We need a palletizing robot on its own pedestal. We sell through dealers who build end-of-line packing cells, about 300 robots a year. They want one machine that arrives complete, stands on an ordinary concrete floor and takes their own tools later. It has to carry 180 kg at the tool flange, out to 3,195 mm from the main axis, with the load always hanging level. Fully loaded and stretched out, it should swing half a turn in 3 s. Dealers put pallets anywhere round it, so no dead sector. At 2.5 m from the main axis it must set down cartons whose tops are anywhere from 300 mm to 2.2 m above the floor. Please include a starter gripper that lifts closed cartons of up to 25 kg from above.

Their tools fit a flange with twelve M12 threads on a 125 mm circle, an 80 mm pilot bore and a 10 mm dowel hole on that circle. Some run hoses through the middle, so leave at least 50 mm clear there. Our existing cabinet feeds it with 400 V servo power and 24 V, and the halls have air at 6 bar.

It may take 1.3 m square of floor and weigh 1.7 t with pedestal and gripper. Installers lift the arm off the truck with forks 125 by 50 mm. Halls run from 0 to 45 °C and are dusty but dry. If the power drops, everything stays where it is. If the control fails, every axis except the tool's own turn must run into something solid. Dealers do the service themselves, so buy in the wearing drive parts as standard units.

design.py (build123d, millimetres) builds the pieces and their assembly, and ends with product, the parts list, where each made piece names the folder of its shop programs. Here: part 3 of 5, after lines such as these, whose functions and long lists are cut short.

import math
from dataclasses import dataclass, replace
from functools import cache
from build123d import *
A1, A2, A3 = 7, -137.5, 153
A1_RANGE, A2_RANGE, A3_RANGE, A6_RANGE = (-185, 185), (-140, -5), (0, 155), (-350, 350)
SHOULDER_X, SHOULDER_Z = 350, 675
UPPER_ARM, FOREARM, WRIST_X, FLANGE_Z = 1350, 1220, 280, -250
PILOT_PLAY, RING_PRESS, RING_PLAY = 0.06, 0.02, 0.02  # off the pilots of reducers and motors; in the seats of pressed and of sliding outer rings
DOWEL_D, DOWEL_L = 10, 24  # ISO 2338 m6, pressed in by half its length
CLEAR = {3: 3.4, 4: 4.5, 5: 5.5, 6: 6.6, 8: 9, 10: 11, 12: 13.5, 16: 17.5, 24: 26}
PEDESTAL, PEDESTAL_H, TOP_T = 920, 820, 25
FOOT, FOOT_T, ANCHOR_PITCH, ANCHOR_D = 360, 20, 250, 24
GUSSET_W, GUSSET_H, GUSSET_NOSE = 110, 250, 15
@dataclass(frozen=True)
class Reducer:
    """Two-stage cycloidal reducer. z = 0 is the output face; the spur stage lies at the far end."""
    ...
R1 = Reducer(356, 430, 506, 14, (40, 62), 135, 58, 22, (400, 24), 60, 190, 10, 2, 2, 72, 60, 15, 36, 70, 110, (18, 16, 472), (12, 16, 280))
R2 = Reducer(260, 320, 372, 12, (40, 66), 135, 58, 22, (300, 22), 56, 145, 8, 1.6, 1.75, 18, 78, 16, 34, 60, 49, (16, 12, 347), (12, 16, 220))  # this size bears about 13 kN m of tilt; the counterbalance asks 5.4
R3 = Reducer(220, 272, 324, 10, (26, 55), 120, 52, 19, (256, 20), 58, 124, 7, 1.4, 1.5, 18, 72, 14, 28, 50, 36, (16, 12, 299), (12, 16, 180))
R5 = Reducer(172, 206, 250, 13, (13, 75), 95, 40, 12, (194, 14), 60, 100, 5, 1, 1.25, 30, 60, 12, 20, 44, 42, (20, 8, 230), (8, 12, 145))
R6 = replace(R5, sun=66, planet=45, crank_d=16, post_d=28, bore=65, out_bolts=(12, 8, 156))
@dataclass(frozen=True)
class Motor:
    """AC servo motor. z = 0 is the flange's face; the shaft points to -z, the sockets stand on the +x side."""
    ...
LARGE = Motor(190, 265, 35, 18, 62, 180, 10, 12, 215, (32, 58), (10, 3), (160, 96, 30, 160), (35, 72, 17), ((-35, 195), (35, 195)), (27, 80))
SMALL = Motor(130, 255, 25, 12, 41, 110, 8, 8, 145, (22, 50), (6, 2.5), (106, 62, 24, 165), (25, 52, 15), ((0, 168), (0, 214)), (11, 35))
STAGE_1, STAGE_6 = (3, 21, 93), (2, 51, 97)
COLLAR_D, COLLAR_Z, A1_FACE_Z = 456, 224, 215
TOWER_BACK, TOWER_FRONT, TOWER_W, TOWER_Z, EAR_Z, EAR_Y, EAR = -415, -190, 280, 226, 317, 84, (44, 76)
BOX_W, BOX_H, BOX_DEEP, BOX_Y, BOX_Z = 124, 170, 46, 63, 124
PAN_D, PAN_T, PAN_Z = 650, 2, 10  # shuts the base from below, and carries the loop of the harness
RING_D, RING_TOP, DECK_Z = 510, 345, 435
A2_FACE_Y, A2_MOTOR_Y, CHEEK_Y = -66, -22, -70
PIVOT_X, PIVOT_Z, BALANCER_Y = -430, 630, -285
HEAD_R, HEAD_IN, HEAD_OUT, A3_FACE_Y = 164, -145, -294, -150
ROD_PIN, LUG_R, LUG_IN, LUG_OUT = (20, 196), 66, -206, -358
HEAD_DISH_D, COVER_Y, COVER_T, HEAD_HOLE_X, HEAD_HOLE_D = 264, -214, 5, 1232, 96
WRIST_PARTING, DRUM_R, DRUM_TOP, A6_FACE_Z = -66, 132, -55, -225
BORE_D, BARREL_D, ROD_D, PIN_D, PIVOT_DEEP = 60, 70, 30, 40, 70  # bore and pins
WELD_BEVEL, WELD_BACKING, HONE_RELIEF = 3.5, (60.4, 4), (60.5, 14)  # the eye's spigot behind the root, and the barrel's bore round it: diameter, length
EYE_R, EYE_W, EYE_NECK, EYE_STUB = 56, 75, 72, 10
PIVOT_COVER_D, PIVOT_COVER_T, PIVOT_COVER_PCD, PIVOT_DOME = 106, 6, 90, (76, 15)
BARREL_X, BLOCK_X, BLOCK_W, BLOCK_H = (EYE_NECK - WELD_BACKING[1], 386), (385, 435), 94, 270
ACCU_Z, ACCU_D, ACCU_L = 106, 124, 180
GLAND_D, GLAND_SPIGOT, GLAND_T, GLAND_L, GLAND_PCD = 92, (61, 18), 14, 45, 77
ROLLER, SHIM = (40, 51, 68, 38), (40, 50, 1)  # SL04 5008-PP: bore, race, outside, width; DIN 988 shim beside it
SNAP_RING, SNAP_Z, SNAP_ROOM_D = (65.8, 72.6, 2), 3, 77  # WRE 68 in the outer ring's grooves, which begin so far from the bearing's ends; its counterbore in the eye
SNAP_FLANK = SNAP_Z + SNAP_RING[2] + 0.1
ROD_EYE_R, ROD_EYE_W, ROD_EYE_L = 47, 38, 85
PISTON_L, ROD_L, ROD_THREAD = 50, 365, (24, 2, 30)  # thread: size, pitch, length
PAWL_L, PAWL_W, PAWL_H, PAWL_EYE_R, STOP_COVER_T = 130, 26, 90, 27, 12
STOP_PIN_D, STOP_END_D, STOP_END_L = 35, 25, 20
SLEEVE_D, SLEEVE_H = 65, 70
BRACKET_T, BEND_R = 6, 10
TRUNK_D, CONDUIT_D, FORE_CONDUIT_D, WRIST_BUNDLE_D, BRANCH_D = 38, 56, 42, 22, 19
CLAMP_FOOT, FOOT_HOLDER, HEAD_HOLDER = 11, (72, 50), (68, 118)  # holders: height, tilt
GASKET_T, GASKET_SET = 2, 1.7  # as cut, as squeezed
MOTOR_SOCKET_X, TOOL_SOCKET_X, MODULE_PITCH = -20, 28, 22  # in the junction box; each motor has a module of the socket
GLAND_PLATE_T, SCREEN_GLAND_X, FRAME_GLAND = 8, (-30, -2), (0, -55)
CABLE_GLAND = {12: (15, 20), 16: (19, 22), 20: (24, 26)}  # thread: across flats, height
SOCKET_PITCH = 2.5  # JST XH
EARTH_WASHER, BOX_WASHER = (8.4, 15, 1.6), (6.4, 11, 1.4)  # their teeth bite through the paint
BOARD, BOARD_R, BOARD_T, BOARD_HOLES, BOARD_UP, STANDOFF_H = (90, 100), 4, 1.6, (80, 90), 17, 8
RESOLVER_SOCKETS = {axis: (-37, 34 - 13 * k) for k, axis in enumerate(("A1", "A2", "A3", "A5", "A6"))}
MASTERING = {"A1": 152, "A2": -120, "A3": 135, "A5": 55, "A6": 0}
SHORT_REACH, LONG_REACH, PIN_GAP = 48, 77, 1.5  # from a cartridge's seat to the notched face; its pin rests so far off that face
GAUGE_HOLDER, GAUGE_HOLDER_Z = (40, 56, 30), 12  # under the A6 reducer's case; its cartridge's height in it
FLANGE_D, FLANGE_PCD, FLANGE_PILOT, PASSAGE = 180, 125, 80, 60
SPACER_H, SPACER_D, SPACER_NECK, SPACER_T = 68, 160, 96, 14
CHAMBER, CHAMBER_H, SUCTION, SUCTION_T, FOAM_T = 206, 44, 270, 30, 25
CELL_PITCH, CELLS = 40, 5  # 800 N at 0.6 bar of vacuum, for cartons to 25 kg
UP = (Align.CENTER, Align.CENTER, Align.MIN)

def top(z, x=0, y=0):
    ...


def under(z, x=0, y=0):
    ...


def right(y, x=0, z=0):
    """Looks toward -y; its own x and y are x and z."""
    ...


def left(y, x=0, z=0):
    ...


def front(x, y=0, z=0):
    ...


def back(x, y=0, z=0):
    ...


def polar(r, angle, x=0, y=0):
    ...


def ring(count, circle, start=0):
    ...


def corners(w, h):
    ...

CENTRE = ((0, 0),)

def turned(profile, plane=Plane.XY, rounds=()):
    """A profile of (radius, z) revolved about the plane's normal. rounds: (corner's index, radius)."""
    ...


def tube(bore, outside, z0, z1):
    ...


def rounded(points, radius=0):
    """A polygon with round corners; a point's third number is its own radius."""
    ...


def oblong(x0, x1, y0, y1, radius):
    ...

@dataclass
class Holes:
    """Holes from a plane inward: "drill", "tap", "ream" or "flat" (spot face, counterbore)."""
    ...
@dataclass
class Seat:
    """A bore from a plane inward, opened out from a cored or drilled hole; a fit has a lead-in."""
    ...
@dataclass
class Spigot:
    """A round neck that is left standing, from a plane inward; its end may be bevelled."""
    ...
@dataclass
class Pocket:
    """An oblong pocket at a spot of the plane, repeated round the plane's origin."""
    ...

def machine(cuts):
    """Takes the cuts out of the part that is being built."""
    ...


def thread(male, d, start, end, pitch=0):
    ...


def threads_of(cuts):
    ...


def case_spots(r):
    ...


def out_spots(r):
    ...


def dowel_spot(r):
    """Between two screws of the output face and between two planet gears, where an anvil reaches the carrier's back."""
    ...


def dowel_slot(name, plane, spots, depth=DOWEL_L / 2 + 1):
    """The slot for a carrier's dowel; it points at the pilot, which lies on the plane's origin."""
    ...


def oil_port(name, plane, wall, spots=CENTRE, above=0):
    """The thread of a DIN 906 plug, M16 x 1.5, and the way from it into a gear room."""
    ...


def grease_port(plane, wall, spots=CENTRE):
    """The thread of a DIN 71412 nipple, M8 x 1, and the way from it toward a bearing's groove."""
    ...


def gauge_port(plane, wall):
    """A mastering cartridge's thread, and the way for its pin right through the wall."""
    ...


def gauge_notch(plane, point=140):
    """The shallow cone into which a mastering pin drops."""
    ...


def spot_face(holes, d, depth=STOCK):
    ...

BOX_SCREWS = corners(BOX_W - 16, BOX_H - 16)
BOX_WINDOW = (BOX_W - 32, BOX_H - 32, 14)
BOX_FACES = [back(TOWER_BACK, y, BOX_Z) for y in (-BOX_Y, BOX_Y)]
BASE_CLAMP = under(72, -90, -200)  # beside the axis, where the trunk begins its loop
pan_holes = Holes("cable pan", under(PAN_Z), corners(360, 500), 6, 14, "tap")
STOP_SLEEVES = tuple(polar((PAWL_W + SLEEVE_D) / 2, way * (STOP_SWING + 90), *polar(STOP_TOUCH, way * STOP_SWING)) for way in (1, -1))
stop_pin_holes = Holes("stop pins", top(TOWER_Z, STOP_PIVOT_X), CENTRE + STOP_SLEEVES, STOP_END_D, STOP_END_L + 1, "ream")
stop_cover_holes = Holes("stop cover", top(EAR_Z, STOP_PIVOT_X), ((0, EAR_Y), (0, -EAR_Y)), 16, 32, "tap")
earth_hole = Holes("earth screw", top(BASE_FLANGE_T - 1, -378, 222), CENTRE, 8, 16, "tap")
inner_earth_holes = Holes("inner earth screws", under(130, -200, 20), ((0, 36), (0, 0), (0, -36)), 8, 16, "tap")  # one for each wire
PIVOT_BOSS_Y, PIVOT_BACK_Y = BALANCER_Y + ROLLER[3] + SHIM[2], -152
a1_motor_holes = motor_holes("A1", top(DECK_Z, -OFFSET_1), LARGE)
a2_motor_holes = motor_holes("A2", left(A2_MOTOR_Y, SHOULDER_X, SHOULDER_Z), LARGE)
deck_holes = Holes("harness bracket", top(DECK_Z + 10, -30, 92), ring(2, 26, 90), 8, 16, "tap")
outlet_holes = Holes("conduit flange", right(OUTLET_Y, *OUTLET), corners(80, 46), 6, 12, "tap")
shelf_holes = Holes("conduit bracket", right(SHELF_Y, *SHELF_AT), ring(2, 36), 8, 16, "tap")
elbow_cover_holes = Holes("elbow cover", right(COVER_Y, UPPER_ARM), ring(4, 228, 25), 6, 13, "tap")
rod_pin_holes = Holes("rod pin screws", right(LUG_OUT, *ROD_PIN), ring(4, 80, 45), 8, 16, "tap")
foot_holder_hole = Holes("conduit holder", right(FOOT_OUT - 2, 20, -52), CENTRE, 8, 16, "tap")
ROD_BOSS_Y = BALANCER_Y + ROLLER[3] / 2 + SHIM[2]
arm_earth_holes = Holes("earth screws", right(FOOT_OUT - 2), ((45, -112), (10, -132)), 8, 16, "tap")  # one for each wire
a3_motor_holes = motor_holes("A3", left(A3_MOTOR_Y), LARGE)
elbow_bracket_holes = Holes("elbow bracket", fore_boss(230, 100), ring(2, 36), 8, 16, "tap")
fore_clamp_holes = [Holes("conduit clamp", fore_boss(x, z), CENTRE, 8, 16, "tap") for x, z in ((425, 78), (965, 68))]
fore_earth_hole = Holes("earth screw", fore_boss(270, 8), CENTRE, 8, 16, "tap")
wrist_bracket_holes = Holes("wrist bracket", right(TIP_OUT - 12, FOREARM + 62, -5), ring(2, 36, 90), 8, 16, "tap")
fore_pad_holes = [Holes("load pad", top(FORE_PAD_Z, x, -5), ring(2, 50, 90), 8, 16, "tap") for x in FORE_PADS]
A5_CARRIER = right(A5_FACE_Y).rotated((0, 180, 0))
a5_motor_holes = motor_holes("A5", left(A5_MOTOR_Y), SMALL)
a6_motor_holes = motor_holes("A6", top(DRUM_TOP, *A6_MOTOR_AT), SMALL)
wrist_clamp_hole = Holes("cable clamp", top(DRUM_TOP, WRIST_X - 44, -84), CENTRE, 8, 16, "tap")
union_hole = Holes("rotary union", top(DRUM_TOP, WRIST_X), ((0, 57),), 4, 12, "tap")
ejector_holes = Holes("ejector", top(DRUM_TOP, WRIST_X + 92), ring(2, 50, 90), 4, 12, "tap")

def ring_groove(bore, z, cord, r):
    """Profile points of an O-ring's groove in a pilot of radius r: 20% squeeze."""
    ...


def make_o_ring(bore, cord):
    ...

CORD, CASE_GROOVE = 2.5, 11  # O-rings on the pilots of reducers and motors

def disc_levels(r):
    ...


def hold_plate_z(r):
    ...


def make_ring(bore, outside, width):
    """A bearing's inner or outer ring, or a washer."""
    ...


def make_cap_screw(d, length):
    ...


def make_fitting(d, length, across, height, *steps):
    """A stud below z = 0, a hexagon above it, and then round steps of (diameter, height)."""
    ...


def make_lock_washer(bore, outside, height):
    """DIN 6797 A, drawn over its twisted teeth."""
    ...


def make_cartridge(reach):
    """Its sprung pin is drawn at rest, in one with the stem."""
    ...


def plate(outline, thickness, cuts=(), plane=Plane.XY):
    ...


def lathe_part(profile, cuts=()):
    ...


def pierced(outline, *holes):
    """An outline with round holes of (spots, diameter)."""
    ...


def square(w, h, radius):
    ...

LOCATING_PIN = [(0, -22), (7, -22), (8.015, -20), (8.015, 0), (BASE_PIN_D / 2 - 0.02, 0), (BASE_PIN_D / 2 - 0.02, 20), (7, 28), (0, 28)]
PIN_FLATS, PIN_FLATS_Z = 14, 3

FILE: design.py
def gusset_outline():
    return rounded([(0, 0), (GUSSET_W, 0), (GUSSET_W, GUSSET_NOSE), (GUSSET_NOSE, GUSSET_H), (0, GUSSET_H)])


def make_gusset():
    return plate(gusset_outline(), FOOT_T)


def make_round_pin():
    return lathe_part(LOCATING_PIN)


def make_flattened_pin():
    with BuildPart() as pin:
        add(turned(LOCATING_PIN))
        with Locations((0, PIN_FLATS / 2 + 10, PIN_FLATS_Z), (0, -PIN_FLATS / 2 - 10, PIN_FLATS_Z)):
            Box(40, 20, 40, align=UP, mode=Mode.SUBTRACT)
    return pin.part


# ================================================================ A1 stop, cable tubes, covers and boxes
PAWL_CUTS = [Seat("pivot", top(PAWL_H), STOP_PIN_D, PAWL_H + 1)]
_end, _r, _z = STOP_END_D / 2 - 0.03, STOP_PIN_D / 2 - 0.04, EAR_Z - TOWER_Z - 0.3  # the three pins are shut in between base and cover
STOP_PIN = [(0, -STOP_END_L), (_end - 1, -STOP_END_L), (_end, 1 - STOP_END_L), (_end, 0), (_r, 0), (_r, _z - 2), (_r - 0.7, _z), (_end, _z), (_end, _z + STOP_COVER_T - 1), (_end - 1, _z + STOP_COVER_T), (0, _z + STOP_COVER_T)]
STOP_COVER_CUTS = [Holes("stop pins", top(STOP_COVER_T), stop_pin_holes.spots, STOP_END_D, STOP_COVER_T, "ream", True)]
HEAD_HOLDER_SPOT = (-52, 3)


def eye_outline(radius, length, half, root, tip=2):
    """A round eye with a neck along +x."""
    with BuildSketch() as outline:
        Circle(radius)
        add(rounded([(0, -half, 0), (length, -half, tip), (length, half, tip), (0, half, 0)]))
        fillet([v for v in outline.vertices() if abs(math.hypot(v.X, v.Y) - radius) < 0.01 and abs(abs(v.Y) - half) < 0.01], root)
    return outline.sketch


def pawl_outline():
    return eye_outline(PAWL_EYE_R, PAWL_L, PAWL_W / 2, 16, 10)


def make_trailing_stop():
    return plate(pawl_outline(), PAWL_H, PAWL_CUTS)


def make_stop_pin():
    return lathe_part(STOP_PIN)


def make_stop_sleeve():
    """Its bore is 2% under the pin."""
    r, bore = SLEEVE_D / 2, 0.49 * STOP_PIN_D
    with BuildPart() as sleeve:
        add(turned([(bore, 0), (r, 0), (r, SLEEVE_H), (bore, SLEEVE_H)], rounds=[(1, 6), (2, 6)]))
    return sleeve.part


def stop_cover_outline():
    x, y = STOP_SLEEVES[0]
    half = [(-24, y + 26, 16), (x + 26, y + 30, 26), (x + 26, y - 20, 16), (x - 10, 40, 30)]
    return pierced(rounded([(a, -b, r) for a, b, r in half] + half[::-1]), (stop_cover_holes.spots, CLEAR[16]))


def make_stop_cover():
    return plate(stop_cover_outline(), STOP_COVER_T, STOP_COVER_CUTS)


def cable_tube_profile(bore, reducer, press, length):
    """Pressed into a hollow reducer's carrier up to its collar; it is relieved above the seat, where a lip seal runs."""
    r, seat, track = bore / 2, (reducer.bore + press) / 2, reducer.bore / 2 - 0.05
    return [(r, -3), (r + 1, -4), (reducer.bore / 2 + 4, -4), (reducer.bore / 2 + 4, 0), (seat, 0), (seat, reducer.plate - 2), (track, reducer.plate), (track, length - 2), (track - 0.7, length), (r + 1, length), (r, length - 1)]


A1_TUBE = cable_tube_profile(100, R1, 0.09, DECK_Z + 6 - A1_FACE_Z)
A6_TUBE_L = DRUM_TOP + 3 - A6_FACE_Z
A6_TUBE = cable_tube_profile(PASSAGE, R6, 0.06, A6_TUBE_L)


def make_a1_cable_tube():
    return lathe_part(A1_TUBE)


def make_a6_cable_tube():
    return lathe_part(A6_TUBE)


def cable_pan_outline():
    with BuildSketch() as disc:
        Circle(PAN_D / 2)
    return pierced(disc.sketch, (pan_holes.spots, CLEAR[6]))


def make_cable_pan():
    return plate(cable_pan_outline(), PAN_T)


def elbow_cover_outline():
    with BuildSketch() as disc:
        Circle(HEAD_DISH_D / 2 - 4)
    return pierced(disc.sketch, (elbow_cover_holes.spots, 7), ([HEAD_HOLDER_SPOT], CLEAR[8]))


def make_elbow_cover():
    return plate(elbow_cover_outline(), COVER_T)


BOX_FLOOR_Z = BOX_DEEP - 9  # the boxes are open at z = 0, toward the base
box_cuts = [Pocket("room", under(0), BOX_W - 26, BOX_H - 26, 12, BOX_FLOOR_Z), Holes("box screws", under(0), BOX_SCREWS, CLEAR[6], BOX_DEEP, through=True)]
motor_socket_holes = Holes("motor socket", top(BOX_DEEP, MOTOR_SOCKET_X), corners(32, 130), 4, 9, "tap", True)  # size 24B housing
tool_socket_holes = Holes("tool socket and air inlet", top(BOX_DEEP, TOOL_SOCKET_X), ((0, 30), (0, -30)), 16, 9, "tap", True, fine=1.5)
data_socket_hole = Holes("data socket", top(BOX_DEEP, 0, -53), CENTRE, 20, 9, "tap", True, fine=1.5)
PLATE_SCREWS = corners(BOX_W - 13, 52)  # they bond the gland plate to the box
screen_gland_holes = Holes("motor cable glands", under(0), [(SCREEN_GLAND_X[k % 2], MODULE_PITCH * (2 - k)) for k in range(5)], 20, GLAND_PLATE_T, "tap", True, fine=1.5)
thin_gland_holes = Holes("tool cable and earth glands", under(0), [(x, -y) for x, y in ((TOOL_SOCKET_X, tool_socket_holes.spots[0][1]), FRAME_GLAND)], 12, GLAND_PLATE_T, "tap", True, fine=1.5)
hose_gland_hole = Holes("hose gland", under(0, TOOL_SOCKET_X, tool_socket_holes.spots[1][1]), CENTRE, 16, GLAND_PLATE_T, "tap", True, fine=1.5)
box_earth_hole = Holes("earth screw", under(0, TOOL_SOCKET_X, 55), CENTRE, 8, GLAND_PLATE_T, "tap", True)
GLAND_PLATE_CUTS = [screen_gland_holes, thin_gland_holes, hose_gland_hole, box_earth_hole, Holes("plate screws", under(0), PLATE_SCREWS, 6, GLAND_PLATE_T, "tap", True), Holes("box screws", under(0), BOX_SCREWS, CLEAR[6], GLAND_PLATE_T, through=True)]
board_holes = Holes("board", under(BOX_FLOOR_Z, 0, BOARD_UP), corners(*BOARD_HOLES), 3, 5.5, "tap")
JUNCTION_CUTS = [*box_cuts, Holes("plate screws", under(0), PLATE_SCREWS, CLEAR[6], BOX_DEEP, through=True), Pocket("socket opening", motor_socket_holes.plane, 35, 112, 6, 10), motor_socket_holes, tool_socket_holes]
CONVERTER_CUTS = [*box_cuts, board_holes, data_socket_hole]


def make_junction_box():
    return plate(square(BOX_W, BOX_H, 6), BOX_DEEP, JUNCTION_CUTS)


def make_converter_box():
    return plate(square(BOX_W, BOX_H, 6), BOX_DEEP, CONVERTER_CUTS)


def make_gland_plate():
    """It shuts the junction box off from the open base; its glands grip the cables and earth their screens."""
    return plate(square(BOX_W, BOX_H, 6), GLAND_PLATE_T, GLAND_PLATE_CUTS)


def make_cable_gland(size, cable):
    across, height = CABLE_GLAND[size]
    with BuildPart() as gland:  # body, seal and cap nut are drawn in one, closed on the cable
        add(make_fitting(size, GLAND_PLATE_T, across, 4, (size, 4)))
        with BuildSketch(top(8)):
            RegularPolygon(across / 2, 6, major_radius=False)
        extrude(amount=height - 14)
        add(turned([(0, height - 6), (across / 2 - 0.5, height - 6), (across / 2 - 3, height), (0, height)]))
        Cylinder(cable / 2, 4 * height, mode=Mode.SUBTRACT)
    return gland.part


def box_gasket_outline(*holes):
    return pierced(square(BOX_W, BOX_H, 6), (BOX_SCREWS, CLEAR[6]), *holes)


def junction_gasket_outline():
    with BuildSketch() as frame:
        add(box_gasket_outline((PLATE_SCREWS, CLEAR[6])))
        add(square(*BOX_WINDOW), mode=Mode.SUBTRACT)
    return frame.sketch


def converter_gasket_outline():
    """It shuts the box off from the open base, and is the grommet of its cables."""
    return box_gasket_outline(([(x + 4 * SOCKET_PITCH, BOARD_UP - y) for x, y in RESOLVER_SOCKETS.values()], 5.4))  # the jackets reach through these, but are drawn stripped further back


def make_junction_gasket():
    return plate(junction_gasket_outline(), GASKET_T)


def make_converter_gasket():
    return plate(converter_gasket_outline(), GASKET_T)


def resolver_nets(axis):
    """The screen's drain wire, then four twisted pairs."""
    return "EARTH", f"{axis}_EXC", "ARM_EXC-" if axis < "A5" else "WRIST_EXC-", *(f"{axis}_{signal}" for signal in ("SIN+", "SIN-", "COS+", "COS-", "TEMP+")), "GND"


def make_converter_board():
    return plate(pierced(square(*BOARD, BOARD_R), (board_holes.spots, 3.2)), BOARD_T)


def make_motor_cable_socket():
    with BuildPart() as socket:
        add(plate(pierced(square(43, 140, 4), (motor_socket_holes.spots, CLEAR[4])), 5))
        add(plate(square(43, 120, 5), 29))
        add(plate(square(34, 105, 6), 8, plane=under(0)))  # contact insert
        with Locations((0, 0, 20)):  # locking pins
            with GridLocations(0, 80, 1, 2):
                Cylinder(3, 53, rotation=(0, 90, 0))
        machine([Pocket("mouth", top(29), 37, 114, 3, 12.5)])
    return socket.part


def make_standoff():
    with BuildPart() as standoff:
        add(make_fitting(3, 4.5, 5.5, STANDOFF_H))
        machine([Holes("thread", top(STANDOFF_H), CENTRE, 3, 6, "flat")])
    return standoff.part


# ================================================================ counterbalance
def grooved(r, grooves):
    """Profile points of grooves (from, to, floor) in a face of radius r."""
    return [point for z0, z1, floor in grooves for point in ((r, z0), (floor, z0), (floor, z1), (r, z1))]


def eye_seat(width, bearings):
    """The seat of an eye's bearings, which ends on a snap ring at each side."""
    depth = SNAP_FLANK - (bearings * ROLLER[3] - width) / 2
    rooms = [Seat("snap ring room", face, SNAP_ROOM_D, depth, fit=False) for face in (right(-width / 2), left(width / 2))]
    return [*rooms, Seat("bearing seat", right(depth - width / 2), ROLLER[2] - RING_PRESS, width - depth + 1)]


OIL_WAY_X = 405
rear_eye_grease = grease_port(back(-EYE_R + 1), EYE_R - ROLLER[2] / 2, ring(2, ROLLER[3]))
pivot_cover_holes = Holes("cover screws", right(-EYE_W / 2), ring(4, PIVOT_COVER_PCD, 45), 6, 12, "tap")
REAR_EYE_CUTS = [
    *eye_seat(EYE_W, 2),
    Spigot("weld backing", front(EYE_NECK), *WELD_BACKING, 2 * EYE_R + 6),
    Spigot("weld neck", front(BARREL_X[0]), BARREL_D, EYE_STUB, 2 * EYE_R + 6, WELD_BEVEL),
    pivot_cover_holes,
    spot_face(rear_eye_grease[0], 14, 1),
    *rear_eye_grease,
]
PORT_SEAT, LARGE_PORT_SEAL, SMALL_PORT_SEAL = 1.5, (18.7, 26, 1.5), (14.7, 22, 1.5)  # depth of the ports' spot faces; bonded washers on them
ACCU_HEX, ACCU_SEAT_D = 36, 44  # an accumulator's hexagon, across flats; its spot face clears the corners, so that it bears on the washer alone
gland_holes = Holes("gland screws", front(BLOCK_X[1]), ring(6, GLAND_PCD), 8, 18, "tap")
accumulator_ports = Holes("accumulators", back(BLOCK_X[0] + PORT_SEAT), ((0, ACCU_Z), (0, -ACCU_Z)), 18, 13, "tap", fine=1.5)
gauge_ports = Holes("gauge and filling valve", right(PORT_SEAT - BLOCK_W / 2, OIL_WAY_X), ((0, 82), (0, -48)), 14, 13, "tap", fine=1.5)
burst_port = Holes("bursting disc", front(BLOCK_X[1] - PORT_SEAT, 0, -80), CENTRE, 14, 13, "tap", fine=1.5)
block_plugs = [*oil_port("upper", top(BLOCK_H / 2, OIL_WAY_X), BLOCK_H / 2 - 26), *oil_port("lower", under(-BLOCK_H / 2, OIL_WAY_X), BLOCK_H / 2 - 26)]
GLAND_SEAT = [Seat("gland seat", gland_holes.plane, GLAND_SPIGOT[0], BLOCK_X[1] - BARREL_X[1] + 0.2), gland_holes]  # cut after welding, in line with the barrel
MANIFOLD_CUTS = [
    Seat("barrel seat", back(BLOCK_X[0]), BARREL_D - 2 * WELD_BEVEL + 0.1, BARREL_X[1] - BLOCK_X[0], fit=False),  # the solid block backs the root until the gland seat is bored
    spot_face(accumulator_ports, ACCU_SEAT_D, PORT_SEAT),
    accumulator_ports,
    *(cut for port in (gauge_ports, burst_port) for cut in (spot_face(port, 24, PORT_SEAT), port)),
    Holes("gauge ways", gauge_ports.plane.offset(-13), gauge_ports.spots, 6, BLOCK_W / 2 - PORT_SEAT - 13),
    Holes("bursting disc way", burst_port.plane.offset(-13), CENTRE, 6, BLOCK_X[1] - OIL_WAY_X - PORT_SEAT - 13),
    *block_plugs,
]
rod_eye_thread = Holes("rod thread", front(ROD_EYE_L), CENTRE, ROD_THREAD[0], ROD_THREAD[2] + 3, "tap", fine=ROD_THREAD[1])
ROD_EYE_CUTS = [*eye_seat(ROD_EYE_W, 1), rod_eye_thread]
BARREL_L = BARREL_X[1] - BARREL_X[0]
_r, _root = BARREL_D / 2, BARREL_D / 2 - WELD_BEVEL
BARREL = [
    *((HONE_RELIEF[0] / 2, 0), (_root, 0), (_r, WELD_BEVEL), (_r, BARREL_L - 1 - WELD_BEVEL), (_root, BARREL_L - 1), (_root, BARREL_L)),
    *((GLAND_SPIGOT[0] / 2, BARREL_L), (BORE_D / 2, BARREL_L - 2), (BORE_D / 2, HONE_RELIEF[1] + 1), (HONE_RELIEF[0] / 2, HONE_RELIEF[1])),
]
barrel_vent = Holes("vent", right(-BARREL_D / 2, 0, 12), CENTRE, 3, (BARREL_D - BORE_D) / 2, through=True)
# Piston and rod run on two guide strips each, with 0.25 a side between the metals. Grooves of ISO 5597, ISO 10766 and ISO 6195
RUN_GAP, CUP, GUIDE, WIPER = 0.25, (5, 8), (1.5, 9.7), (4, 5)  # each groove: depth under the running face, width
PISTON_CUP_Z, PISTON_GUIDE_Z, ROD_CUP_Z, ROD_GUIDE_Z, WIPER_Z = 21, (5, 35), 20, (-13, 3), 36
_stud, _end = ROD_THREAD[0] / 2, ROD_THREAD[2]
ROD_END = [(0, -_end), (_stud - 1.5, -_end), (_stud, 1.5 - _end), (_stud, -4), (_stud - 1.5, -4), (_stud - 1.5, 0), (ROD_D / 2 - 1, 0), (ROD_D / 2, 3)]
ROD = ROD_END + [(r, ROD_L - z) for r, z in ROD_END[::-1]]
ROD_THREADS = [thread(True, ROD_THREAD[0], (0, 0, a), (0, 0, b), ROD_THREAD[1]) for a, b in ((-4, -_end), (ROD_L + 4, ROD_L + _end))]
piston_thread = Holes("rod thread", under(0), CENTRE, ROD_THREAD[0], ROD_THREAD[2] + 2, "tap", fine=ROD_THREAD[1])  # blind, so that no oil passes it
_r = BORE_D / 2 - RUN_GAP
PISTON_GROOVES = sorted((z, z + width, BORE_D / 2 - depth) for z, (depth, width) in zip((PISTON_CUP_Z, *PISTON_GUIDE_Z), (CUP, GUIDE, GUIDE)))  # from, to, floor
PISTON = [(0, 0), (_r - 1, 0), (_r, 2), *grooved(_r, PISTON_GROOVES), (_r, PISTON_L - 2), (_r - 1, PISTON_L), (0, PISTON_L)]
_r, _z, _bore = GLAND_SPIGOT[0] / 2 - 0.02, -GLAND_SPIGOT[1], ROD_D / 2 + RUN_GAP
ROD_GROOVES = sorted((z, z + width, ROD_D / 2 + depth) for z, (depth, width) in zip((ROD_CUP_Z, WIPER_Z, *ROD_GUIDE_Z), (CUP, WIPER, GUIDE, GUIDE)))
WIPER_LIP_R = ROD_D / 2 + 2
GLAND_GROOVE = ring_groove(GLAND_SPIGOT[0], _z / 2, CORD, _r)
GLAND = [
    *((_bore, _z + 2), (_bore + 1, _z), (_r - 1, _z), (_r, _z + 2), *GLAND_GROOVE, (_r, 0)),
    *((GLAND_D / 2, 0), (GLAND_D / 2, GLAND_T), (28, GLAND_T), (28, GLAND_L - 3), (25, GLAND_L)),
    *((WIPER_LIP_R, GLAND_L), (WIPER_LIP_R, WIPER_Z + WIPER[1]), *grooved(_bore, ROD_GROOVES)[-2::-1]),
]
GLAND_CUTS = [Holes("gland screws", top(GLAND_T), gland_holes.spots, CLEAR[8], GLAND_T, through=True)]
_r, _w, _z = PIN_D / 2 - 0.01, 2 * (ROLLER[3] + SHIM[2]), 2 - PIVOT_DEEP
PIVOT_SCREW_Z = 32  # the screw's seat, deep in the pin
PIVOT_PIN = [(7, _z), (_r - 1, _z), (_r, _z + 3), (_r, _w), (27, _w), (27, _w + 6), (25, _w + 8), (10, _w + 8), (10, PIVOT_SCREW_Z), (7, PIVOT_SCREW_Z)]
_z = LUG_OUT - BALANCER_Y + ROLLER[3] / 2 + SHIM[2] + 0.2
ROD_PIN_PROFILE = [(0, _z - 61), (_r - 1, _z - 61), (_r, _z - 59), (_r, _z), (27, _z), (27.98, _z + 1), (27.98, 0), (50, 0), (50, 7), (49, 8), (0, 8)]
rod_pin_grease = grease_port(top(-3), BALANCER_Y - LUG_OUT)
rod_pin_well = spot_face(rod_pin_grease[0], 20, 11)
ROD_PIN_CUTS = [Holes("pin screws", top(8), rod_pin_holes.spots, CLEAR[8], 8, through=True), Holes("grease way", front(PIN_D / 2, 0, LUG_OUT - BALANCER_Y), CENTRE, 4, PIN_D / 2, above=1)]
(_r, _z), _rim = (PIVOT_DOME[0] / 2, PIVOT_DOME[1]), PIVOT_COVER_D / 2
PIVOT_COVER = [(_r - 7, 0), (_rim, 0), (_rim, PIVOT_COVER_T - 1), (_rim - 1, PIVOT_COVER_T), (_r, PIVOT_COVER_T), (_r, _z - 3), (_r - 3, _z), (0, _z), (0, _z - 4), (_r - 7, _z - 4)]
PIVOT_COVER_CUTS = [Holes("cover screws", top(PIVOT_COVER_T), pivot_cover_holes.spots, CLEAR[6], PIVOT_COVER_T, through=True)]


def rear_eye_outline():
    return eye_outline(EYE_R, EYE_NECK, 42, 16)


def make_rear_eye():
    return plate(rear_eye_outline(), EYE_W, REAR_EYE_CUTS, right(EYE_W / 2))


def make_barrel():
    return lathe_part(BARREL, [barrel_vent])


def make_piston():
    return lathe_part(PISTON, [piston_thread])


def make_piston_rod():
    return lathe_part(ROD)


def make_gland():
    return lathe_part(GLAND, GLAND_CUTS)


def make_pivot_pin():
    return lathe_part(PIVOT_PIN)


def make_rod_pin():
    return lathe_part(ROD_PIN_PROFILE, [*ROD_PIN_CUTS, rod_pin_well, *rod_pin_grease])


def make_pivot_cover():
    return lathe_part(PIVOT_COVER, PIVOT_COVER_CUTS)


def make_cup_seal(bore):
    """A U-cup with its heel at the groove's far end; the lips are drawn free."""
    (depth, width), r, lip = CUP, bore / 2, 0.7
    return lathe_part([(r - 0.4, lip), (r + 1.4, lip), (r + depth / 2, 4.5), (r + depth - 1.4, lip), (r + depth + 0.4, lip), (r + depth - 0.1, 4), (r + depth - 0.1, width), (r + 0.1, width), (r + 0.1, 4)])


def make_wiper():
    (depth, width), r, tip = WIPER, ROD_D / 2, GLAND_L - WIPER_Z + 1
    return lathe_part([(r + 0.6, 0), (r + depth, 0), (r + depth, width), (WIPER_LIP_R - 0.2, width), (r + 0.5, tip), (r - 0.4, tip), (r + 0.6, width)])


def make_guide_strip(bore):
    """Cut from the roll, with a gap between its ends."""
    with BuildPart() as strip:
        add(tube(bore, bore + 2 * GUIDE[0], 0.1, GUIDE[1] - 0.1))
        with Locations((bore / 2, 0)):
            Box(10, 2, 40, mode=Mode.SUBTRACT)
    return strip.part


def manifold_outline():
    return square(BLOCK_W, BLOCK_H, 16)


def make_manifold():
    return plate(manifold_outline(), BLOCK_X[1] - BLOCK_X[0], MANIFOLD_CUTS + GLAND_SEAT, front(BLOCK_X[0]))


def rod_eye_outline():
    return eye_outline(ROD_EYE_R, ROD_EYE_L, 21, 16)


def make_rod_eye():
    return plate(rod_eye_outline(), ROD_EYE_W, ROD_EYE_CUTS, right(ROD_EYE_W / 2))


def make_accumulator():
    with BuildPart() as vessel:  # drawn solid, without its port and diaphragm
        add(make_fitting(18, 13, ACCU_HEX, 22, (30, ACCU_L - 22)))
        add(turned([(0, 18), (ACCU_D / 2, 18), (ACCU_D / 2, ACCU_L - 10), (0, ACCU_L - 10)], rounds=[(1, 52), (2, 52)]))
    return vessel.part


def make_gauge():
    with BuildPart() as gauge:
        add(make_fitting(14, 13, 19, 8, (63, 24)))
        machine([Seat("dial", top(32), 55, 3, fit=False)])
    return gauge.part


# ================================================================ tool flange and gripper (z = 0 is the flange's face)
FLANGE_T = A6_FACE_Z - FLANGE_Z
TOOL_FLANGE = [(FLANGE_PILOT / 2, 1), (FLANGE_PILOT / 2 + 1, 0), (FLANGE_D / 2 - 1, 0), (FLANGE_D / 2, 1), (FLANGE_D / 2, FLANGE_T + 4), (R6.out / 2 + 1, FLANGE_T + 4), (R6.out / 2, FLANGE_T + 3), (R6.out / 2, FLANGE_T), (FLANGE_PILOT / 2, FLANGE_T)]
tool_holes = Holes("tool screws", under(0), ring(12, FLANGE_PCD, 15), 12, FLANGE_T, "tap", True)
TOOL_DOWEL = ((FLANGE_PCD / 2, 0),)
HOLDER_X, HOLDER_Z = GAUGE_HOLDER[0] / 2 - FLANGE_D / 2 - SHORT_REACH, FLANGE_T + R6.flange_z[0] - GAUGE_HOLDER[2]  # behind the flange
HOLDER_SCREWS = (9, 10)  # of the A6 case's
a6_gauge = gauge_port(back(-GAUGE_HOLDER[0] / 2, 0, GAUGE_HOLDER_Z), GAUGE_HOLDER[0])
a6_notch = gauge_notch(Plane(Rot(0, 0, -MASTERING["A6"]) * back(-FLANGE_D / 2, 0, HOLDER_Z + GAUGE_HOLDER_Z).location), 118)
holder_holes = Holes("case screws", top(GAUGE_HOLDER[2], -HOLDER_X), [case_spots(R6)[k] for k in HOLDER_SCREWS], CLEAR[8], GAUGE_HOLDER[2], through=True)
TOOL_FLANGE_CUTS = [
    Holes("counterbores", under(0), out_spots(R6), 14.5, 9, "flat"),
    Holes("carrier screws", under(9), out_spots(R6), CLEAR[8], FLANGE_T - 9, through=True),
    tool_holes,
    Holes("tool dowel", under(0), TOOL_DOWEL, DOWEL_D, DOWEL_L / 2 + 1, "ream"),
    dowel_slot("A6", under(0), [(x, -y) for x, y in dowel_spot(R6)], FLANGE_T + 0.5),
]
SPACER = [(PASSAGE / 2, -SPACER_H), (SPACER_NECK / 2, -SPACER_H), (SPACER_NECK / 2, -SPACER_T), (SPACER_D / 2, -SPACER_T), (SPACER_D / 2, 0), (FLANGE_PILOT / 2 - 0.02, 0), (FLANGE_PILOT / 2 - 0.02, 5), (FLANGE_PILOT / 2 - 1, 6), (PASSAGE / 2, 6)]
spacer_screw_holes = Holes("tool screws", top(0), ring(6, FLANGE_PCD, 15), CLEAR[12], SPACER_T, through=True)
spacer_threads = Holes("chamber screws", under(-SPACER_H), ring(4, 2 * CELL_PITCH), 8, 17, "tap")  # over four of the cells
HOSE_WINDOW_Z = -32
SPACER_CUTS = [spacer_screw_holes, Holes("dowel", top(0), TOOL_DOWEL, DOWEL_D, SPACER_T, "ream", True), spacer_threads, Holes("hose window", back(-SPACER_NECK / 2, 0, HOSE_WINDOW_Z), CENTRE, 22, 24, "flat", True)]
CHAMBER_Z = -SPACER_H - CHAMBER_H
SUCTION_Z = CHAMBER_Z - GASKET_SET - SUCTION_T
CHAMBER_SCREWS = corners(CHAMBER - 18, CHAMBER - 18) + ring(4, CHAMBER - 16)
chamber_room = Pocket("vacuum room", under(0), CHAMBER - 32, CHAMBER - 32, 14, CHAMBER_H - 14)
chamber_port = Holes("vacuum port", top(CHAMBER_H, 78, 32), CENTRE, 14, 14, "tap", True, fine=1.5)
filter_holes = Holes("filter", top(CHAMBER_H, -42, -72), ((-30, -12), (30, -12)), 4, 8, "tap")
CHAMBER_CUTS = [chamber_room, Holes("plate screws", under(0), CHAMBER_SCREWS, CLEAR[6], CHAMBER_H, through=True), Holes("spacer screws", top(CHAMBER_H), spacer_threads.spots, CLEAR[8], 14, through=True), chamber_port, filter_holes]
CELL_SPOTS = [(CELL_PITCH * (i - CELLS // 2), CELL_PITCH * (j - CELLS // 2)) for i in range(CELLS) for j in range(CELLS)]
THROTTLE_D, PLAIN_CELLS = 1, [spot for spot in CELL_SPOTS if math.hypot(*spot) != CELL_PITCH]  # open cells leak little
throttle_holes = Holes("throttle plugs", under(0), spacer_threads.spots, 18, SUCTION_T, "tap", True, fine=1.5)  # the spacer's screws go in through these cells
SUCTION_CUTS = [
    Holes("chamber screws", top(SUCTION_T), CHAMBER_SCREWS, 6, 12, "tap"),
    Holes("cells", under(0), PLAIN_CELLS, 16, SUCTION_T - 8),
    Holes("throttles", top(SUCTION_T), PLAIN_CELLS, THROTTLE_D, 6.5, through=True),
]
CAP_RING_Z = -4.5  # the O-ring that holds the cap lies below the lead-in of the tube's bore
TUBE_CAP = [(7, -10), (PASSAGE / 2 - 1, -10), (PASSAGE / 2 - 0.04, -8), *ring_groove(PASSAGE, CAP_RING_Z, CORD, PASSAGE / 2 - 0.04), (PASSAGE / 2 - 0.04, 0), (R6.bore / 2, 0), (R6.bore / 2, 4), (7, 4)]
CAP_THREAD = thread(False, 14, (0, 0, 4), (0, 0, -10), 1.5)
UNION_Z, UNION_PORT_Z = DRUM_TOP + 7, 22
EJECTOR, FILTER = (34, 76, 40), (96, 36, 39)


def make_tool_flange():
    return lathe_part(TOOL_FLANGE, [*TOOL_FLANGE_CUTS, a6_notch])


def make_gauge_holder():
    w, h, high = GAUGE_HOLDER
    return plate(square(w, h, 6), high, [holder_holes, *a6_gauge])


def make_spacer():
    return lathe_part(SPACER, SPACER_CUTS)


def make_tube_cap():
    return lathe_part(TUBE_CAP)


def make_vacuum_chamber():
    return plate(square(CHAMBER, CHAMBER, 6), CHAMBER_H, CHAMBER_CUTS)


def chamber_gasket_outline():
    with BuildSketch() as frame:
        add(pierced(square(CHAMBER, CHAMBER, 6), (CHAMBER_SCREWS, CLEAR[6])))
        add(square(chamber_room.w, chamber_room.h, chamber_room.r), mode=Mode.SUBTRACT)
    return frame.sketch


def make_chamber_gasket():
    return plate(chamber_gasket_outline(), GASKET_T)


def make_suction_plate():
    return plate(square(SUCTION, SUCTION, 6), SUCTION_T, [*SUCTION_CUTS, throttle_holes])


def foam_outline():
    return pierced(square(SUCTION, SUCTION, 6), (CELL_SPOTS, 26))


def make_foam_mat():
    return plate(foam_outline(), FOAM_T)


def make_union_rotor():
    with BuildPart() as rotor:
        add(make_fitting(14, 20, 22, 6, (16, 30)))
        add([tube(0, 8, -20, UNION_PORT_Z + 4), front(-9, 0, UNION_PORT_Z).location * tube(0, 6, 0, 18)], mode=Mode.SUBTRACT)
    return rotor.part


def make_union_housing():
    """Its foot, screwed to the wrist, keeps it from turning."""
    with BuildPart() as housing:
        add(tube(0, 34, 6.2, 40))
        add(front(0, 0, UNION_PORT_Z).location * tube(0, 18, 0, 28))
        add(plate(rounded([(0, 10), (42, 10), (42, -7), (66, -7), (66, -1), (48, -1), (48, 16), (0, 16)]), 16, plane=front(-8)))
        add([tube(0, 16.06, 6, 36.2), tube(0, 22, UNION_PORT_Z - 4, UNION_PORT_Z + 4), front(0, 0, UNION_PORT_Z).location * tube(0, 7, 0, 30)], mode=Mode.SUBTRACT)
        machine([Holes("foot screw", top(-1), union_hole.spots, CLEAR[4], 6, through=True)])
    return housing.part


def make_air_block(size, screws, ports, socket=None):
    """A pneumatic unit: a block with two screw holes, and with push-in ports and an M12 socket on the given planes."""
    with BuildPart() as block:
        add(plate(pierced(square(*size[:2], 4), (screws, CLEAR[4])), size[2]))
        chamfer(block.faces().sort_by(Axis.Z)[-1].outer_wire().edges(), 1.5)
        for port in ports:
            add(port.location * tube(0, 15, -9, 0))
            add(port.location * tube(0, 7, -14, 0), mode=Mode.SUBTRACT)
        if socket:
            add(socket.location * tube(0, 12, -9, 0))
    return block.part


def make_ejector_plug():
    with BuildPart() as plug:
        add(turned([(0, 0), (6, 0), (6, -M12_THREAD), (7.5, -M12_THREAD), (7.5, 5), (7, 6), (7, 35), (0, 35)], rounds=[(6, 2)]))
        add(turned([(0, 0), (4, 0), (5, M12_EXIT.origin.X), (0, M12_EXIT.origin.X)], M12_EXIT))
    return plug.part


def m12_thread(male, face=Plane.XY):
    return [thread(male, 12, face.origin, face.offset(-M12_THREAD).origin, 1)]


M12_THREAD, M12_EXIT = 7, back(-24, 0, 27)  # IEC 61076-2-101, A-coded; where the cable leaves the angled plug
EJECTOR_PORTS = [right(-EJECTOR[1] / 2 - 8, 0, 11), right(-EJECTOR[1] / 2 - 8, 0, 29), back(-EJECTOR[0] / 2 - 8, 0, UNION_Z + UNION_PORT_Z - DRUM_TOP)]  # air, cable, vacuum
FILTER_PORTS = [back(-FILTER[0] / 2 - 8, 2, 26), front(FILTER[0] / 2 + 8, 2, 26)]


# ================================================================ harness fittings
def clamp_eye(d, height=0, tilt=0):
    """Where a clamp holds its bundle, which runs along this place's x. The clamp's screw is at the origin."""
    return Pos(0, -d / 2 - 16, height or d / 2 + 7) * Rot(0, -tilt, 0)

def make_clamp(d, height=0, tilt=0):
    eye = clamp_eye(d, height, tilt)
    with BuildPart() as clamp:  # drawn shut and in one piece, without hinge and latch
        add(plate(pierced(oblong(-12, 12, eye.position.Y - 10, 11, 4), (CENTRE, CLEAR[8])), CLAMP_FOOT))
        with Locations((0, eye.position.Y)):
            Box(22, d + 10 if tilt else 18, eye.position.Z - 2, align=UP)
        with Locations(eye * Rot(0, 90, 0)):
            Cylinder(d / 2 + 6, 40 if tilt else 26)
            Cylinder(d / 2, 140, mode=Mode.SUBTRACT)
    return clamp.part


def make_conduit_flange():
    """One of two like halves, which close round the laid conduit."""
    r = CONDUIT_D / 2
    with BuildPart() as half:
        add(turned([(r, 0), (54, 0), (54, 7), (r + 7, 7), (r + 7, 26), (r, 26)]))
        machine([Holes("screws", top(7), outlet_holes.spots, CLEAR[6], 7, through=True)])
        split(bisect_by=front(0))
    return half.part


@dataclass
class Bracket:
    """An angle of sheet: its foot lies on z = 0 round two screws; its leg rises with its outer face at x = reach."""

    screws: float  # apart, along y
    width: float
    reach: float
    leg: list  # outline as (y, z), from one edge of the bend to the other
    clamp: tuple  # (y, z) of the clamp's screw


DECK_BRACKET = Bracket(26, 50, 61, [(-25, 245), (-74, 275), (-74, 306), (-20, 306), (25, 270)], (-58, 290))
SHELF_BRACKET = Bracket(36, 60, 33, [(-18, 150), (18, 150)], (0, 90))
ELBOW_BRACKET = Bracket(36, 60, 32, [(-8, 50), (-2, 195), (30, 195)], (14, 176))


def make_bracket(b):
    t, half, r = BRACKET_T, b.width / 2, BEND_R + BRACKET_T
    with BuildPart() as bracket:
        add(plate(pierced(rounded([(-14, -half, 6), (b.reach - r, -half), (b.reach - r, half), (-14, half, 6)]), (ring(2, b.screws, 90), CLEAR[8])), t))
        with BuildSketch(right(half, b.reach - r, r)):
            Circle(r)
            Circle(BEND_R, mode=Mode.SUBTRACT)
            Rectangle(r, r, align=(Align.MIN, Align.MAX), mode=Mode.INTERSECT)
        extrude(amount=b.width)
        add(plate(pierced(rounded([(-half, r, 0), *b.leg, (half, r, 0)], 6), ([b.clamp], CLEAR[8])), t, plane=front(b.reach - t)))
    return bracket.part


def make_deck_bracket():
    return make_bracket(DECK_BRACKET)


def make_shelf_bracket():
    return make_bracket(SHELF_BRACKET)


def make_elbow_bracket():
    return make_bracket(ELBOW_BRACKET)


WRIST_CLAMP_SPOT = (66, 24)


def wrist_bracket_outline():
    return pierced(rounded([(-14, 40), (-14, -32), (14, -32), (82, -24), (82, 40)], 10), ((*wrist_bracket_holes.spots, WRIST_CLAMP_SPOT), CLEAR[8]))


def make_wrist_bracket():
    return plate(wrist_bracket_outline(), BRACKET_T)


# ================================================================ places in the product
@dataclass(frozen=True)
class Place:
    """A frame on one of the moving bodies."""

    body: str
    location: Location

    def __mul__(self, other):
        return Place(self.body, self.location * (other.location if isinstance(other, Plane) else other))

    def at(self, x=0, y=0, z=0):
        return list((self.location * Pos(x, y, z)).position)

    def way(self, x=0, y=0, z=0):
        return list(Vector(self.at(x, y, z)) - self.location.position)

    def turn(self, angle):
        return self * Rot(0, 0, angle)

    def lift(self, z):
        return self * Pos(0, 0, z)

    def of(self, body):
        return Place(body, self.location)

    def on(self, holes, lift=0):
        return [self * place for place in holes.places(lift)]


FLOOR = Place("base", Location())
BASE_AT = FLOOR.lift(PEDESTAL_H)
TABLE_AT = BASE_AT.turn(A1).of("turntable")
ARM_AT = (TABLE_AT * Pos(SHOULDER_X, 0, SHOULDER_Z) * Rot(0, A2, 0)).of("upper arm")
FORE_AT = (ARM_AT * Pos(UPPER_ARM) * Rot(0, A3, 0)).of("forearm")
WRIST_AT = (FORE_AT * Pos(FOREARM) * Rot(0, -A2 - A3, 0)).of("wrist")
TOOL_AT = (WRIST_AT * Pos(WRIST_X, 0, FLANGE_Z)).of("flange")


@dataclass
class Drive:
    """One axis: motor, spur stage if the reducer is hollow, and reducer."""

    name: str
    reducer: Reducer
    carrier: Place
    case_body: str
    angle: float  # of the case against the carrier
    sense: int  # the case's turn for a turn of the joint
    motor: Motor
    seat: Place
    swivels: tuple  # of the power and resolver sockets
    speed: float
    stage: tuple = ()

    @property
    def case(self):
        return self.carrier.turn(self.angle).of(self.case_body)

    @property
    def cranks(self):
        r = self.reducer
        return [(self.carrier * Pos(*spot)).turn(r.pins * self.angle).of(f"{self.name} crank {k + 1}") for k, spot in enumerate(ring(3, 2 * r.crank_r))]

    @property
    def discs(self):
        r = self.reducer
        return [(self.carrier * Pos(*polar(r.throw, 90 + 180 * k + r.pins * self.angle), z + r.disc / 2) * Rot(180 * k, 0, 0)).of(f"{self.name} disc {k + 1}") for k, z in enumerate(disc_levels(r))]

    @property
    def bearings(self):
        return [self.case.lift(z) for z in (self.reducer.plate - self.reducer.bearing[1], hold_plate_z(self.reducer))]

    @property
    def sun(self):
        return self.carrier.turn(-self.reducer.ratio * self.angle).of(f"{self.name} centre gear" if self.stage else f"{self.name} rotor")

    @property
    def offset(self):
        """The motor's flange, seen from the carrier."""
        return (self.carrier.location.inverse() * self.seat.location).position

    @property
    def rotor(self):
        if not self.stage:
            return self.sun.lift(self.offset.Z) * Rot(180 * (self.offset.Z < 0), 0, 0)
        (_, pinion, wheel), line = self.stage, math.degrees(math.atan2(self.offset.Y, self.offset.X))
        return (self.carrier * Pos(self.offset)).turn(line + (self.reducer.ratio * self.angle + line) * wheel / pinion).of(f"{self.name} rotor")

    @property
    def input_gear(self):
        z, teeth = self.offset.Z, self.reducer.length + 2
        return self.reducer, self.motor, round(teeth - z if z < 0 else z - teeth - self.reducer.face, 3)

    @property
    def sun_ratio(self):
        """Turns of the sun against the body that carries the motor, for one turn of the case."""
        return -self.reducer.ratio - (self.seat.body == self.case_body)

    @property
    def ratio(self):
        return -self.sun_ratio * (self.stage[2] / self.stage[1] if self.stage else 1)

    @property
    def sockets(self):
        return [self.seat * Plane((self.motor.side / 2, y, z), (0, *polar(1, 90 - swivel)), (1, 0, 0)) for (y, z), swivel in zip(self.motor.sockets, self.swivels)]

    @property
    def case_screws(self):
        return [self.case * under(self.reducer.flange_z[0], *spot) for spot in case_spots(self.reducer)]

    def carrier_screws(self, grip):
        return [self.carrier * under(-grip, *spot) for spot in out_spots(self.reducer)]


D1 = Drive("A1", R1, BASE_AT.lift(A1_FACE_Z), "turntable", A1, 1, LARGE, (TABLE_AT * a1_motor_holes.plane).turn(-90), (45, 45), 105, STAGE_1)
D2 = Drive("A2", R2, TABLE_AT * right(A2_FACE_Y, SHOULDER_X, SHOULDER_Z), "upper arm", -A2, -1, LARGE, (TABLE_AT * a2_motor_holes.plane).turn(-90), (-130, -130), 107)
D3 = Drive("A3", R3, ARM_AT * left(A3_FACE_Y, UPPER_ARM), "forearm", A3, 1, LARGE, FORE_AT * a3_motor_holes.plane, (-130, -130), 114)
D5 = Drive("A5", R5, WRIST_AT * A5_CARRIER, "forearm", -A2 - A3, 1, SMALL, (WRIST_AT * a5_motor_holes.plane).turn(-90), (115, 115), 173)
D6 = Drive("A6", R6, TOOL_AT.lift(FLANGE_T), "wrist", 0, -1, SMALL, (WRIST_AT * a6_motor_holes.plane).turn(180), (88, 95), 242, STAGE_6)
MAIN_DRIVES, WRIST_DRIVES = (D1, D2, D3), (D5, D6)
DRIVES = MAIN_DRIVES + WRIST_DRIVES


def balancer_span(a2):
    """From the pivot to the rod's pin, on the turntable."""
    return (Pos(SHOULDER_X - PIVOT_X, 0, SHOULDER_Z - PIVOT_Z) * Rot(0, a2, 0) * Pos(ROD_PIN[0], 0, ROD_PIN[1])).position


SPAN = balancer_span(A2).length
SPANS = [balancer_span(a2).length for a2 in range(A2_RANGE[0], A2_RANGE[1] + 1)]
BARREL_AT = (TABLE_AT * Pos(PIVOT_X, BALANCER_Y, PIVOT_Z) * Rot(0, -math.degrees(math.asin(balancer_span(A2).Z / SPAN)), 0)).of("barrel")
EYE_AT = (BARREL_AT * Pos(SPAN) * Rot(0, 180, 0)).of("rod")
ROD_AT = EYE_AT * rod_eye_thread.plane
GLAND_AT = BARREL_AT * gland_holes.plane
PIVOT_AT = TABLE_AT * right(PIVOT_BOSS_Y, PIVOT_X, PIVOT_Z)
PIVOT_COVER_AT = BARREL_AT * pivot_cover_holes.plane
PISTON_AT = ROD_AT.lift(ROD_L)
ROLLERS_AT = [PIVOT_AT.lift(SHIM[2]), PIVOT_AT.lift(SHIM[2] + ROLLER[3]), ARM_AT * right(ROD_BOSS_Y - SHIM[2], *ROD_PIN)]
SHIMS_AT = [PIVOT_AT, ROLLERS_AT[1].lift(ROLLER[3]), ROLLERS_AT[2].lift(-SHIM[2]), ROLLERS_AT[2].lift(ROLLER[3])]
SNAP_RINGS_AT = [place.of(body) for inner, outer, body in ((0, 1, "barrel"), (2, 2, "rod")) for place in (ROLLERS_AT[inner] * under(SNAP_Z + SNAP_RING[2]), ROLLERS_AT[outer].lift(ROLLER[3] - SNAP_Z - SNAP_RING[2]))]

STOP_AT, STOP_COVER_AT = BASE_AT * stop_pin_holes.plane, BASE_AT * stop_cover_holes.plane
GLAND_PLATE_AT, CONVERTER_AT = ((BASE_AT * face).lift(GASKET_SET) for face in BOX_FACES)
JUNCTION_AT = GLAND_PLATE_AT.lift(GLAND_PLATE_T + GASKET_SET)
BOARD_AT = (CONVERTER_AT * board_holes.plane).lift(STANDOFF_H)
EARTHS_AT = [BASE_AT * earth_hole.plane, FORE_AT * fore_earth_hole.plane, *BASE_AT.on(inner_earth_holes), *ARM_AT.on(arm_earth_holes), GLAND_PLATE_AT * box_earth_hole.plane]
COVER_AT = ARM_AT * elbow_cover_holes.plane
HOLDER_AT = WRIST_AT * Pos(WRIST_X + HOLDER_X, 0, FLANGE_Z + HOLDER_Z)
CHAMBER_AT, SUCTION_AT = TOOL_AT.lift(CHAMBER_Z), TOOL_AT.lift(SUCTION_Z)
UNION_AT, EJECTOR_AT, FILTER_AT = WRIST_AT * top(UNION_Z, WRIST_X), WRIST_AT * ejector_holes.plane, CHAMBER_AT * filter_holes.plane

DECK_AT, OUTLET_AT = TABLE_AT * deck_holes.plane, TABLE_AT * outlet_holes.plane
SHELF_BRACKET_AT = (TABLE_AT * shelf_holes.plane).turn(-90)
ELBOW_BRACKET_AT = (FORE_AT * elbow_bracket_holes.plane).turn(90)
WRIST_BRACKET_AT = FORE_AT * wrist_bracket_holes.plane
CLAMP_SIZES = {
    "Trunk clamp": (TRUNK_D,),
    "Conduit clamp": (CONDUIT_D,),
    "Shoulder holder": (CONDUIT_D, *FOOT_HOLDER),
    "Elbow holder": (CONDUIT_D, *HEAD_HOLDER),
    "Forearm clamp": (FORE_CONDUIT_D,),
    "Branch clamp": (BRANCH_D,),
    "Wrist clamp": (WRIST_BUNDLE_D,),
}
# hold: the clamp's copy, its place, the thickness of the sheet that it is bolted to
CLAMPS = {
    "base": ("Trunk clamp-1", BASE_AT * BASE_CLAMP, 0),
    "deck": ("Trunk clamp-2", DECK_AT * Plane((DECK_BRACKET.reach - BRACKET_T, *DECK_BRACKET.clamp), (0, 0, 1), (-1, 0, 0)), BRACKET_T),
    "shelf": ("Conduit clamp-1", SHELF_BRACKET_AT * Plane((SHELF_BRACKET.reach - BRACKET_T, *SHELF_BRACKET.clamp), (0, 1, 0), (-1, 0, 0)), BRACKET_T),
    "elbow": ("Conduit clamp-2", (ELBOW_BRACKET_AT * front(ELBOW_BRACKET.reach, *ELBOW_BRACKET.clamp)).turn(283), BRACKET_T),
    "foot": ("Shoulder holder-1", (ARM_AT * foot_holder_hole.plane).turn(135), 0),
    "head": ("Elbow holder-1", (COVER_AT * top(COVER_T, *HEAD_HOLDER_SPOT)).turn(213), COVER_T),
    "fore1": ("Forearm clamp-1", FORE_AT * fore_clamp_holes[0].plane, 0),
    "fore2": ("Forearm clamp-2", FORE_AT * fore_clamp_holes[1].plane, 0),
    "tip": ("Forearm clamp-3", WRIST_BRACKET_AT * top(BRACKET_T, *WRIST_CLAMP_SPOT), BRACKET_T),
    "pad": ("Branch clamp-1", FORE_AT.on(fore_pad_holes[1])[0].turn(-90), 0),
    "drum": ("Wrist clamp-1", (WRIST_AT * wrist_clamp_hole.plane).turn(225), 0),
}


def clamps(kind):
    return [place for copy, place, _ in CLAMPS.values() if copy.startswith(kind)]


def clamp_screws(in_sheet):
    return [place.lift(CLAMP_FOOT) for _, place, sheet in CLAMPS.values() if bool(sheet) == in_sheet]


def clamp_nuts():
    return [place * under(-sheet) for _, place, sheet in CLAMPS.values() if sheet]


def on_box(box, spots, lift=BOX_WASHER[2]):
    return [box * Pos(*spot, BOX_DEEP + lift) for spot in spots]


def plugs(place, cuts):
    return [spot for cut in cuts if cut.kind == "tap" for spot in place.on(cut)]


# ================================================================ the list of pieces
IRON, CAST_ALU, ALU = "ductile iron", "aluminium A356", "aluminium 6061-T6"
MILD, S355, C45, TEMPERED, GALVANISED = "mild steel S235", "structural steel S355", "steel C45", "alloy steel 42CrMo4", "galvanised steel DX51D"
ORANGE, BLACK, GREY = "#f25c08 paint", "#1c1c1e paint", "#aeb4b8 paint"
NBR, RACE = ("black rubber", "rubber NBR"), ("steel", "bearing steel 100Cr6")
STEEL_DENSITY = 0.00785
PIECES, COPIES = {}, {}


def fit(name, piece, facts, *places):
    """Enters a piece in the list, and gives its copies."""
    if "bought" not in facts:
        facts = {"folder": name.lower().replace(" ", "_"), **facts}
    elif facts.get("material") and "grams" not in facts:
        facts = {**facts, "grams": round(piece.volume * STEEL_DENSITY, 1)}
    PIECES[name] = facts
    COPIES.update({f"{name}-{k + 1}": place for k, place in enumerate(places)})
    return [place.location * piece for place in places]


def made(material, finish, cuts=(), threads=()):
    threads = [*threads_of(cuts), *threads]
    return {"material": material, "finish": finish, **({"threads": threads} if threads else {})}


def bought(name, finish="steel", material=TEMPERED, **facts):
    return {"bought": name, "finish": finish, "material": material, **facts}


def stud(d, length, pitch=0):
    return [thread(True, d, (0, 0, 0), (0, 0, -length), pitch)]


def screw(d, length, finish="blackened steel"):
    return make_cap_screw(d, length), {"bought": f"ISO4762 M{d}x{length}", "finish": finish}


def o_ring(bore, cord):
    return make_o_ring(bore, cord), {"bought": f"ORING {bore:g}x{cord:g}", "material": "rubber NBR", "grams": round(0.003 * bore * cord**2, 1)}


def cartridge(reach):
    return make_cartridge(reach), bought(f"mastering gauge cartridge M12 x 1 with sprung pin and cap, {reach} long", "blackened steel", threads=stud(12, 10, 1))


def seal(name, grams):
    return bought(f"polyurethane {name}", "blue plastic", "TPU", grams=grams)


def guide_strip(bore):
    return make_guide_strip(bore), bought("bronze-filled PTFE guide strip 9.5 x 1.5", "brown plastic", "PTFE", grams=round(bore / 7), flexible=True)


def bonded_washer(size):
    return make_ring(*size), bought("bonded sealing washer %g x %g x %g" % size, "zinc steel")


def toothed_washer(size):
    return make_lock_washer(*size), bought(f"toothed lock washer DIN 6797 A {size[0]}", "zinc steel")


def cable_gland(size, cable, kind="cable gland"):
    return make_cable_gland(size, cable), bought(f"{kind}, M{size} x 1.5, for {cable} mm", "nickel", "brass C360", threads=stud(size, GLAND_PLATE_T, 1.5))


def of_reducer(d, *look, **facts):
    return bought(f"{'hollow ' * bool(d.stage)}cycloidal reducer {d.name}, {d.reducer.flange} flange, {d.reducer.ratio:.0f}:1, with its input gears, hardened and ground, oil-filled", *look, **facts)


def of_motor(m, *look, **facts):
    return bought(f"AC servo motor 400 V, {m.torque[0]} Nm at 3000 rpm, {m.torque[1]} Nm peak, 4500 rpm at most, with 24 V brake and resolver", *look, **facts)


def clamp(kind):
    d = CLAMP_SIZES[kind][0]
    return make_clamp(*CLAMP_SIZES[kind]), bought(f"hinged conduit and cable clamp {d} mm", "black plastic", "PA6", grams=2 * d)


def each(*names):
    """All copies of these pieces; a copy's own name stands for itself."""
    return [copy for name in names for copy in COPIES if name in (copy, copy.rsplit("-", 1)[0])]


def put(*names, way=None, travel=120, **words):
    """A step of the order. Without a way, the pieces come down their own z; with way=-1, up it."""
    copies = each(*names) or list(names)
    return {"put": copies, "from": way if isinstance(way, list) else COPIES[copies[0]].way(z=way or 1), "travel": travel, **words}


def singly(*names, **words):
    return [put(copy, **words) for copy in each(*names)]


def group(name, *steps):
    return {"group": name, "steps": list(steps)}


def hinge(name, on, place, axis=(0, 0, 1), **words):
    return {"name": name, "type": "hinge", "on": on, "moves": place.body, "at": place.at(), "axis": place.way(*axis), **words}
